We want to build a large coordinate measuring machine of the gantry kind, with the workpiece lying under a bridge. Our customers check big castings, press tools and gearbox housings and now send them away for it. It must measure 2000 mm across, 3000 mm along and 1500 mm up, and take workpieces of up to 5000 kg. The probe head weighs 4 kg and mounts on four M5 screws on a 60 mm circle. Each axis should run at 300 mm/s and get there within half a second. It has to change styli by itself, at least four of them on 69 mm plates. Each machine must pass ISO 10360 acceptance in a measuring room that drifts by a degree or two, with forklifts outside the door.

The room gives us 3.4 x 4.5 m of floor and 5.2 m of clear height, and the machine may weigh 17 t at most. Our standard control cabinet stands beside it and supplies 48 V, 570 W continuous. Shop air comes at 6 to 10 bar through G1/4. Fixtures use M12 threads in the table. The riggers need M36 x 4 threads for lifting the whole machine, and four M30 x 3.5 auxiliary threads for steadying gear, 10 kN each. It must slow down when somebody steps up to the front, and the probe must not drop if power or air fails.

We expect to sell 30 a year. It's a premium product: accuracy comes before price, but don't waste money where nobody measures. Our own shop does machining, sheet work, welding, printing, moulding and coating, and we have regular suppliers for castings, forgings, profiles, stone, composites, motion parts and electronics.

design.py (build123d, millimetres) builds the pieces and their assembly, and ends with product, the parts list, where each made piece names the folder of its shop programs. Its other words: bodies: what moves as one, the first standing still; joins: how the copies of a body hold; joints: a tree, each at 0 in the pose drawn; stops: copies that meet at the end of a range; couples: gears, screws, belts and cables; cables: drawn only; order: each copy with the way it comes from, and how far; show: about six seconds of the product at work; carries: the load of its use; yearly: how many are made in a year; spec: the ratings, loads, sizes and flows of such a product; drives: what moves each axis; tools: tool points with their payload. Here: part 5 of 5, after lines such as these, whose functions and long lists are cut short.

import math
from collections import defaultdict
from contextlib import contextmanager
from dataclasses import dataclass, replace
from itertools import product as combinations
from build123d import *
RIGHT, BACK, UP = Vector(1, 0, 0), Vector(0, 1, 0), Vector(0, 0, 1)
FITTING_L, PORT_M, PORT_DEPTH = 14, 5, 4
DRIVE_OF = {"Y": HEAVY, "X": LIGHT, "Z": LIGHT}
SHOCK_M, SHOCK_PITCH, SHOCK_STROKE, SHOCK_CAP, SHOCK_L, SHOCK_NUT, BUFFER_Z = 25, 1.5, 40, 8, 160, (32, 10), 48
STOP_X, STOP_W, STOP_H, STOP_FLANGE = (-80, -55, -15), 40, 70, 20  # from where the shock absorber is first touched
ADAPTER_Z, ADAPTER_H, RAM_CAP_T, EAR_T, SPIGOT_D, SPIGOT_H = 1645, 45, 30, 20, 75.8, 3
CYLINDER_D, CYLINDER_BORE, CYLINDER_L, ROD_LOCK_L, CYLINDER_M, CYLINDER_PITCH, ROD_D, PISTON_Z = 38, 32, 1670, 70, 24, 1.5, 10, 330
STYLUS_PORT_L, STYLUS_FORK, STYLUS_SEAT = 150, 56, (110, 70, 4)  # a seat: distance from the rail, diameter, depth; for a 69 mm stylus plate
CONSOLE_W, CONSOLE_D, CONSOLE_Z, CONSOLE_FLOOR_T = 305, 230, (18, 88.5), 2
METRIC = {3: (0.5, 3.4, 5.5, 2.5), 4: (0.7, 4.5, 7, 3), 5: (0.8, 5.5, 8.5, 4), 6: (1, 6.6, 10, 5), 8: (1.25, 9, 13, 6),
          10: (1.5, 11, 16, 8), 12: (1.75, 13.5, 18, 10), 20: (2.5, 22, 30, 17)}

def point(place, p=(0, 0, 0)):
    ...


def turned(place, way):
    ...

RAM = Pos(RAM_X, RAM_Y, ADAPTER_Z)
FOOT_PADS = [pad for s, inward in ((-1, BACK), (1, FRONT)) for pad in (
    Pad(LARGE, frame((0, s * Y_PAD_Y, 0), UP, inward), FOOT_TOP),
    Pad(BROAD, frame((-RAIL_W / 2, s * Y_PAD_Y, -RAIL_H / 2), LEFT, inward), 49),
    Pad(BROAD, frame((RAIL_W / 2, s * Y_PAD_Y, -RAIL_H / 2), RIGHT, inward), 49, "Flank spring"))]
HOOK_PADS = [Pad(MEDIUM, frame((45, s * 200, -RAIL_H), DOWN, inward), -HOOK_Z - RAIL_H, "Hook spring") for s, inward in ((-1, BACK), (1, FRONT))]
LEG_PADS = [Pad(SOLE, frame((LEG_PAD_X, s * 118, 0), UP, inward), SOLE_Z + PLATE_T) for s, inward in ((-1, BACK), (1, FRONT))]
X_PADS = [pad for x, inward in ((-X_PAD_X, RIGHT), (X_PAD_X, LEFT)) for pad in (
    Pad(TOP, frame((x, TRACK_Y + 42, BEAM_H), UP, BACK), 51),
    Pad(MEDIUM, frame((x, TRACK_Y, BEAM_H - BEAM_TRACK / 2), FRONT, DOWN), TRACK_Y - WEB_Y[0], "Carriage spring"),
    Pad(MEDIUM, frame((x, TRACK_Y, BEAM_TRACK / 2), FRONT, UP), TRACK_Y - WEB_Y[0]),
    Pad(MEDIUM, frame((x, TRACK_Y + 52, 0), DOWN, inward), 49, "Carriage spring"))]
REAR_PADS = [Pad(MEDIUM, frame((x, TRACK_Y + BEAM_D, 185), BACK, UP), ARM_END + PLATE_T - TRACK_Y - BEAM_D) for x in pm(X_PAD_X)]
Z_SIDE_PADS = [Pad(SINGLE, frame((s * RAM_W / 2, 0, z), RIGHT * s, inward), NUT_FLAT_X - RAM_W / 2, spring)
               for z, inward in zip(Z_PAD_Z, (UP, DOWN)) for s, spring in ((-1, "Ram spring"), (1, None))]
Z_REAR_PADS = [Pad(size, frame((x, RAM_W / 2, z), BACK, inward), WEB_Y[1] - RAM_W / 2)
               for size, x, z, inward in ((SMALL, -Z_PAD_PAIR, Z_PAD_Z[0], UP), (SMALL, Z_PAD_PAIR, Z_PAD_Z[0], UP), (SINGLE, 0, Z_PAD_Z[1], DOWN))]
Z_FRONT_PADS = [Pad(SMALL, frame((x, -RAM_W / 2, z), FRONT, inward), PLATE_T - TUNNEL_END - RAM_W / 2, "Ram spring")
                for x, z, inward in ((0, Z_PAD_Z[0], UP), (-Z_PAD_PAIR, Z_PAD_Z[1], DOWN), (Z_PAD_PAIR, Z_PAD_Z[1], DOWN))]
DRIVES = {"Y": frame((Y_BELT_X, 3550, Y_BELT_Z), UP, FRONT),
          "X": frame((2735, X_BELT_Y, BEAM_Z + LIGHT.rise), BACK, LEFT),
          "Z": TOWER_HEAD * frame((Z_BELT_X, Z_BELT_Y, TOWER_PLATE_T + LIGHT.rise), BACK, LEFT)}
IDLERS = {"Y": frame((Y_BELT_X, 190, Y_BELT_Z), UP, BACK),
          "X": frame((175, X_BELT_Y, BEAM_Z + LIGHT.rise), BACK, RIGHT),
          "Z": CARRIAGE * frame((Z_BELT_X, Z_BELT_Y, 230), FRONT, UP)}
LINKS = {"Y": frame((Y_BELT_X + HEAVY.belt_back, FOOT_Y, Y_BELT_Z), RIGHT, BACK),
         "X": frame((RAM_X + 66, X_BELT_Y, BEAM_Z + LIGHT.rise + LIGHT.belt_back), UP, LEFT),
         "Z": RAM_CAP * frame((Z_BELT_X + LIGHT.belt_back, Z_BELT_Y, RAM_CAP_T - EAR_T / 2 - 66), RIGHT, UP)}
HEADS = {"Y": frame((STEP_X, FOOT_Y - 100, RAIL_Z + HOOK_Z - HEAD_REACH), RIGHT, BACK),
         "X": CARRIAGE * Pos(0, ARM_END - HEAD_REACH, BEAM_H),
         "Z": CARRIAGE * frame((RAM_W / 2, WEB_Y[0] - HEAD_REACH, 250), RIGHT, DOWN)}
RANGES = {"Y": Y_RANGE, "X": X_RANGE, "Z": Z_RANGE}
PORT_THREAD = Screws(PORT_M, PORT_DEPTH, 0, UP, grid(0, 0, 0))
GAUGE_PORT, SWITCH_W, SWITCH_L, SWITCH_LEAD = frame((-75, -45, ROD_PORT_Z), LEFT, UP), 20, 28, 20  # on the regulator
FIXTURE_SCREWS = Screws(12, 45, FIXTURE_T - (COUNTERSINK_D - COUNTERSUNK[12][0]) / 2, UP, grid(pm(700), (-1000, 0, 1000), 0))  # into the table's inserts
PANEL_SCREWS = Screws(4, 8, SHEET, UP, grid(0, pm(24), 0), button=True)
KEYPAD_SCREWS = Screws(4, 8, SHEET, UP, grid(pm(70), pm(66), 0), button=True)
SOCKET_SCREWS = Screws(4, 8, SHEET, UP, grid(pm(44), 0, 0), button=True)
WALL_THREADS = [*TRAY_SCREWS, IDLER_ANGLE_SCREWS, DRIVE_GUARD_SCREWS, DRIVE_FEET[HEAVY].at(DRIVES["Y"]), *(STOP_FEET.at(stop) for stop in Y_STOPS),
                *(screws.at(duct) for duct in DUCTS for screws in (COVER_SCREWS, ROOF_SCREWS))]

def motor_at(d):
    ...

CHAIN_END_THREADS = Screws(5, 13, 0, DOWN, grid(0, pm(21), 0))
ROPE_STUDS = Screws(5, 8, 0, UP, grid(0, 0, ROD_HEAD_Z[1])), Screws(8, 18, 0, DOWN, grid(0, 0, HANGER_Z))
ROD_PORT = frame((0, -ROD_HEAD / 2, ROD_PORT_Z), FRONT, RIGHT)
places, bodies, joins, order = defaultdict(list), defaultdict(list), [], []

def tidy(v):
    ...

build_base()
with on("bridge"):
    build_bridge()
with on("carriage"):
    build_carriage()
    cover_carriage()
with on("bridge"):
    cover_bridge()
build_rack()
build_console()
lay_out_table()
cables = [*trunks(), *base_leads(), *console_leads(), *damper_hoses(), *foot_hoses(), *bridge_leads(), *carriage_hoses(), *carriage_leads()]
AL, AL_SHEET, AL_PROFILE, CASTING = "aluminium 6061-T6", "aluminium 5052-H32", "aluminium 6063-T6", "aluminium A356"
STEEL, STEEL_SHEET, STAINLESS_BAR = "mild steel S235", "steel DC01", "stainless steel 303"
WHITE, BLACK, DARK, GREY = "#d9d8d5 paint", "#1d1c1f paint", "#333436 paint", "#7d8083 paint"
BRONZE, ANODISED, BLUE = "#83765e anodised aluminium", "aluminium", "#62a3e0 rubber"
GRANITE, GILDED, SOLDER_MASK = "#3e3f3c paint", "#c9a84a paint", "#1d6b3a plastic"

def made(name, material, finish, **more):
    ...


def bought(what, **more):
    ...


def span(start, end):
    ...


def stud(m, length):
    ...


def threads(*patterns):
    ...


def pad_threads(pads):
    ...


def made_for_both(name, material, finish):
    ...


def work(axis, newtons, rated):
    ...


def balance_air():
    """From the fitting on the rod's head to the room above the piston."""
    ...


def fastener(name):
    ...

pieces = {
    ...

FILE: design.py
    **made_for_both("Belt link", "stainless steel 304", "stainless steel"),
    **made_for_both("Belt clamp", AL, ANODISED),
    **made("Stop block", AL, ANODISED, threads=[dict(male=False, d=SHOCK_M, pitch=SHOCK_PITCH, **{end: [x, 0, BUFFER_Z] for end, x in zip(("from", "to"), STOP_X)})]),
    "Buffer": bought("rubber buffer 20 x 20 with stud M6", material="rubber", finish="black rubber", grams=14, threads=[stud(6, 8)]),
    "Large buffer": bought("adjustable hydraulic shock absorber M25 x 1.5, stroke 40, 100 J, with soft cap", material="steel", finish="blackened steel", grams=380,
                           threads=[dict(male=True, d=SHOCK_M, pitch=SHOCK_PITCH, **span(-SHOCK_CAP - SHOCK_STROKE, -SHOCK_L))]),
    "Buffer nut": bought("shock absorber's lock nut M25 x 1.5, 32 across flats", material="steel", finish="zinc steel", grams=32,
                         threads=[dict(male=False, d=SHOCK_M, pitch=SHOCK_PITCH, **span(SHOCK_NUT[1], 0))]),
    "Read head": bought("optical read head 5 V 0.2 A, 0.2 micron, RS-422, with reference and limit sensors", finish="black plastic", grams=30),
    **made("Head block", AL, ANODISED),
    "Chain end": bought("end bracket for a round energy chain 36", material="PA6", finish="black plastic", grams=55, threads=threads(CHAIN_END_THREADS)),
    **made("Junction board", "FR4", SOLDER_MASK),
    **made("Drive foot", CASTING, GREY, threads=pad_threads(FOOT_PADS)),
    **made("Hook plate", AL, ANODISED, threads=pad_threads(HOOK_PADS)),
    **made("Drive arm", AL, ANODISED),
    **made("Foot skirt", AL_SHEET, BLACK),
    **made("Foot cap", AL_SHEET, BLACK),
    **made("Column flange", STEEL, GREY),
    **made("Column", STEEL, GREY),
    **made("Beam seat", STEEL, GREY),
    **made("Right end plate", STEEL, GREY),
    **made("Left end plate", STEEL, GREY),
    **made("Leg tube", STEEL, GREY),
    **made("Leg sole", STEEL, GREY, threads=pad_threads(LEG_PADS)),
    **made("Beam", AL_PROFILE, BRONZE),
    **made("Beam strip", "ABS", "#605e5c plastic"),
    **made("Right front cover", AL_SHEET, WHITE),
    **made("Right rear cover", AL_SHEET, WHITE),
    **made("Right leg lid", AL_SHEET, WHITE),
    **made("Left front cover", AL_SHEET, WHITE),
    **made("Left rear cover", AL_SHEET, WHITE),
    **made("Left leg lid", AL_SHEET, WHITE),
    **made("Beam tray", AL_SHEET, WHITE),
    **made("Beam cover", AL_SHEET, WHITE),
    **made("Tower front cover", AL_SHEET, WHITE),
    **made("Tower rear cover", AL_SHEET, WHITE),
    **made("Tower lid", AL_SHEET, WHITE),
    **made("Right leg lining", "foam", "#201d1b rubber"),
    **made("Left leg lining", "foam", "#201d1b rubber"),
    **made("Beam lining", "foam", "#201d1b rubber"),
    **made("Side knob", "acetal (POM)", "black plastic"),
    **made("Carriage", CASTING, GREY, threads=pad_threads(X_PADS + Z_SIDE_PADS + Z_REAR_PADS)),
    **made("Rear plate", AL, ANODISED, threads=pad_threads(REAR_PADS)),
    **made("Front plate", AL, ANODISED, threads=pad_threads(Z_FRONT_PADS)),
    **made("Belt dog", AL, ANODISED),
    **made("Tower base", AL, ANODISED),
    **made("Tower head", AL, ANODISED),
    **made("Ram cap", AL, ANODISED),
    **made("Tower post", AL_PROFILE, ANODISED),
    "Regulator": bought("precision pressure regulator 0 to 4 bar", material="aluminium", finish="#9aa0a6 paint", grams=180, threads=threads(PORT_THREAD.at(GAUGE_PORT))),
    "Balance switch": bought("pressure switch M5, 24 V 2 A with varistor, opens under 2.3 bar", material="brass", finish="nickel", grams=40, threads=[stud(PORT_M, PORT_DEPTH)]),
    **made("Ram", AL_PROFILE, BRONZE),
    **made("Probe adapter", AL, "#3a3532 anodised aluminium"),
    "Probe socket": bought("keyed probe socket, 8 poles", finish="black plastic", grams=40),
    "Balance cylinder": bought("low-friction air cylinder 32 x 1550 with hollow rod and spring-applied rod lock, 350 N, open from 3 bar", material="aluminium", finish="aluminium", grams=1800,
                               threads=[dict(male=True, d=CYLINDER_M, pitch=CYLINDER_PITCH, **span(0, RAM_CAP_T - 1))]),
    "Balance rod": bought("low-friction air cylinder 32 x 1550 with hollow rod and spring-applied rod lock, 350 N, open from 3 bar", material="steel", finish="steel", grams=930,
                          threads=threads(ROPE_STUDS[0], PORT_THREAD.at(ROD_PORT))),
    "Hanger rope": bought("steel wire rope 2 mm with swaged studs M5 and M8, breaks at 2500 N", material="stainless steel", finish="stainless steel", grams=22,
                          threads=[dict(male=True, d=end.m, pitch=METRIC[end.m][0], **span(end.points[0].Z, end.points[0].Z - end.way.Z * end.length)) for end in ROPE_STUDS]),
    **made("Hanger bar", STEEL, "zinc steel"),
    "Rod nut": bought("ISO7040 M8"),
    "Clinch nut": bought("CLINCH M5"),
    "Cable saddle": bought("screw-on cable clamp 30 x 12", material="PA6", finish="black plastic", grams=3),
    "Cable clip": bought("self-adhesive cable clamp 30 x 12", material="PA6", finish="black plastic", grams=3),
    **made("Hood front", AL_SHEET, BLACK),
    **made("Left hood cheek", AL_SHEET, BLACK),
    **made("Right hood cheek", AL_SHEET, BLACK),
    **made("Hood lid", AL_SHEET, BLACK),
    **made("Fascia", AL, "#b9bbbd anodised aluminium"),
    "Grommet": bought("cable bush 13 x 4.5", material="rubber", finish="black rubber", grams=1),
    "Signal lamp": bought("LED signal bar 24 V 3 W, with hook-and-loop tape", finish="#d4d6d6 plastic", grams=140),
    **made("Rack foot", AL_PROFILE, ANODISED),
    **made("Rack post", AL_PROFILE, ANODISED),
    **made("Upper rack rail", AL_PROFILE, ANODISED),
    **made("Lower rack rail", AL_PROFILE, ANODISED),
    "End cap": bought("profile end cap 40 x 40", material="PA6", finish="black plastic", grams=7),
    "Wide end cap": bought("profile end cap 80 x 40", material="PA6", finish="black plastic", grams=14),
    "Slot nut": bought("slot nut 8, M6", material="steel", finish="zinc steel", grams=15, threads=[dict(male=False, d=6, pitch=1, **span(-1, -11))]),
    **made("Stylus port", AL, "#151517 anodised aluminium"),
    **made("Probe port", AL, "#151517 anodised aluminium"),
    **made("Port pin", AL, "#151517 anodised aluminium"),
    **made("Sensor block", AL, "#151517 anodised aluminium"),
    **made("Needle port", AL, ANODISED),
    **made("Console shell", AL_SHEET, WHITE),
    **made("Console floor", STEEL_SHEET, BLACK),
    "Console foot": bought("rubber foot 28 x 18 with thread M5", material="rubber", finish="black rubber", grams=14,
                           threads=[dict(male=False, d=5, pitch=0.8, **span(CONSOLE_Z[0], CONSOLE_Z[0] - 8))]),
    "Joystick": bought("Hall joystick 5 V, two axes", finish="black plastic", grams=110, threads=threads(PANEL_SCREWS)),
    "Stop button": bought("emergency stop button 24 V 3 A, two opening contacts", finish="#c0281e plastic", grams=70, threads=threads(PANEL_SCREWS)),
    "Keypad": bought("keypad with display and controller 24 V 3 W", finish="#3c3e42 plastic", grams=300, threads=threads(KEYPAD_SCREWS)),
    "Console socket": bought("panel socket, keyed, 25 poles", finish="black plastic", grams=45, threads=threads(SOCKET_SCREWS)),
    "Fixture screw": bought(f"ISO10642 M{FIXTURE_SCREWS.m}x{FIXTURE_SCREWS.length}"),
    "Dowel": bought("ISO2338 8x24"),
    **{name: fastener(name) for name in places if name.startswith(("Screw M", "Button screw M", "Spacer M"))},
}

# Each axis: what it stands on, what it moves, its direction, its motor's rated and peak torque in N m, and which copy of its drive's pieces it has
AXES = {"Y": ("base", "bridge", BACK, 1.3, 1.8, 1), "X": ("bridge", "carriage", RIGHT, 0.28, 1.1, 1), "Z": ("carriage", "ram", UP, 0.28, 1.1, 2)}
EFFICIENCY = 0.92
THRUSTS = (345, 92, 21)  # N, for 430 kg on Y, 115 kg on X and 26 kg on Z at 0.8 m/s2
PAYLOAD_KG, BALANCE_BAR = 4, 4  # the cylinder gives up to 290 N and carries the 252 N of ram and probe; the Z motor only moves them
joints, couples, drives = [], [], []
for axis, (carrier, moved, way, rated, peak, number) in AXES.items():
    d, about = DRIVE_OF[axis], turned(DRIVES[axis], UP)
    reduction, pitch_radius = d.wheel_teeth / d.pinion_teeth, d.pulley_teeth * d.pitch / math.tau
    joints.append({"name": axis, "type": "slide", "on": carrier, "moves": moved, "at": tidy(HEADS[axis].position), "axis": tidy(way), "range": list(RANGES[axis])})
    for part, at in (("shaft", DRIVES[axis].position), ("rotor", point(DRIVES[axis] * motor_at(d))), ("idler", IDLERS[axis].position)):
        joints.append({"name": f"{axis} {part}", "type": "hinge", "on": carrier, "moves": f"{axis} {part}", "at": tidy(at), "axis": tidy(about)})
    sense = about.cross(turned(LINKS[axis], UP)).dot(way)
    # The motor drives the axis; the couples are written from the axis back to the motor
    own = {name: f"{d.piece(name)}-{number}" for name in ("Belt pulley", "Belt clamp", "Motor pinion", "Reducer wheel", "Reducer belt", "Idler wheel")}
    shaft, pulley, long_belt = f"{axis} shaft", own["Belt pulley"], f"{axis} belt-1"
    couples += [{"follows": shaft, "drive": axis, "ratio": round(sense * math.degrees(1 / pitch_radius), 3), "between": [own["Belt clamp"], pulley], "belt": long_belt},
                {"follows": f"{axis} rotor", "drive": shaft, "ratio": reduction, "between": [own["Motor pinion"], own["Reducer wheel"]], "belt": own["Reducer belt"]},
                {"follows": f"{axis} idler", "drive": shaft, "ratio": 1, "between": [own["Idler wheel"], pulley], "belt": long_belt}]
    force = 1000 * reduction * EFFICIENCY / pitch_radius
    drives.append({"joint": axis, "by": [f"{axis} motor-1", f"{axis} motor shaft-1"], "rated": round(rated * force), "peak": round(peak * force), "speed": 300, "brake": axis == "Z"})
DOCK = point(places["Stylus port"][-2], (0, -STYLUS_SEAT[0], 200)) - RAM.position  # a probe head's length above one port's seat

product = {
    "name": "Moving-bridge coordinate measuring machine 20/30/15",
    "yearly": 30,
    "pieces": pieces,
    "bodies": dict(bodies),
    "joins": joins,
    "joints": joints,
    "couples": couples,
    "drives": drives,
    "stops": [{"joint": axis, "at": at, "between": [part, f"{buffer}-{number}"]}
              for axis, part, buffer, first in (("Y", "Drive arm-1", "Large buffer", 1), ("X", "Rear plate-1", "Large buffer", 3), ("Z", "Ram cap-1", "Buffer", 1))
              for number, at in enumerate(RANGES[axis], first)],
    "tools": [{"on": "Probe adapter-1", "at": tidy(RAM.position), "payload_kg": PAYLOAD_KG}],
    "cables": cables,
    "order": order,
    "carries": [{"on": ["Granite table-1"], "newtons": 49_000}],
    "show": [{"move": {"X": round(DOCK.X), "Y": round(DOCK.Y)}, "seconds": 0.9}, {"move": {"Z": round(DOCK.Z)}, "seconds": 0.6}, {"move": {"Y": -250}, "seconds": 0.4},
             {"move": {"Y": -1900, "X": 200}, "seconds": 1.2}, {"move": {"Z": -780}, "seconds": 0.5}, {"move": {"X": 1250}, "seconds": 1.1, "steady": True},
             {"move": {"Z": 500, "Y": -2500}, "seconds": 1.0}, {"move": {"Y": 0, "X": 0, "Z": 0}, "seconds": 1.3}],
    "spec": {"grams": 15_100_000, "volts": 48, "watts": 570,
             "mates": [["Air unit-1", "G1/4"], ["Clamping insert-1", "M12"], ["Auxiliary insert-1", "M30x3.5"], ["Lifting insert-1", "M36x4"]],
             "work": [work(drive["joint"], push, drive["rated"]) for drive, push in zip(drives, THRUSTS)],
             "flows": [balance_air()]},
}
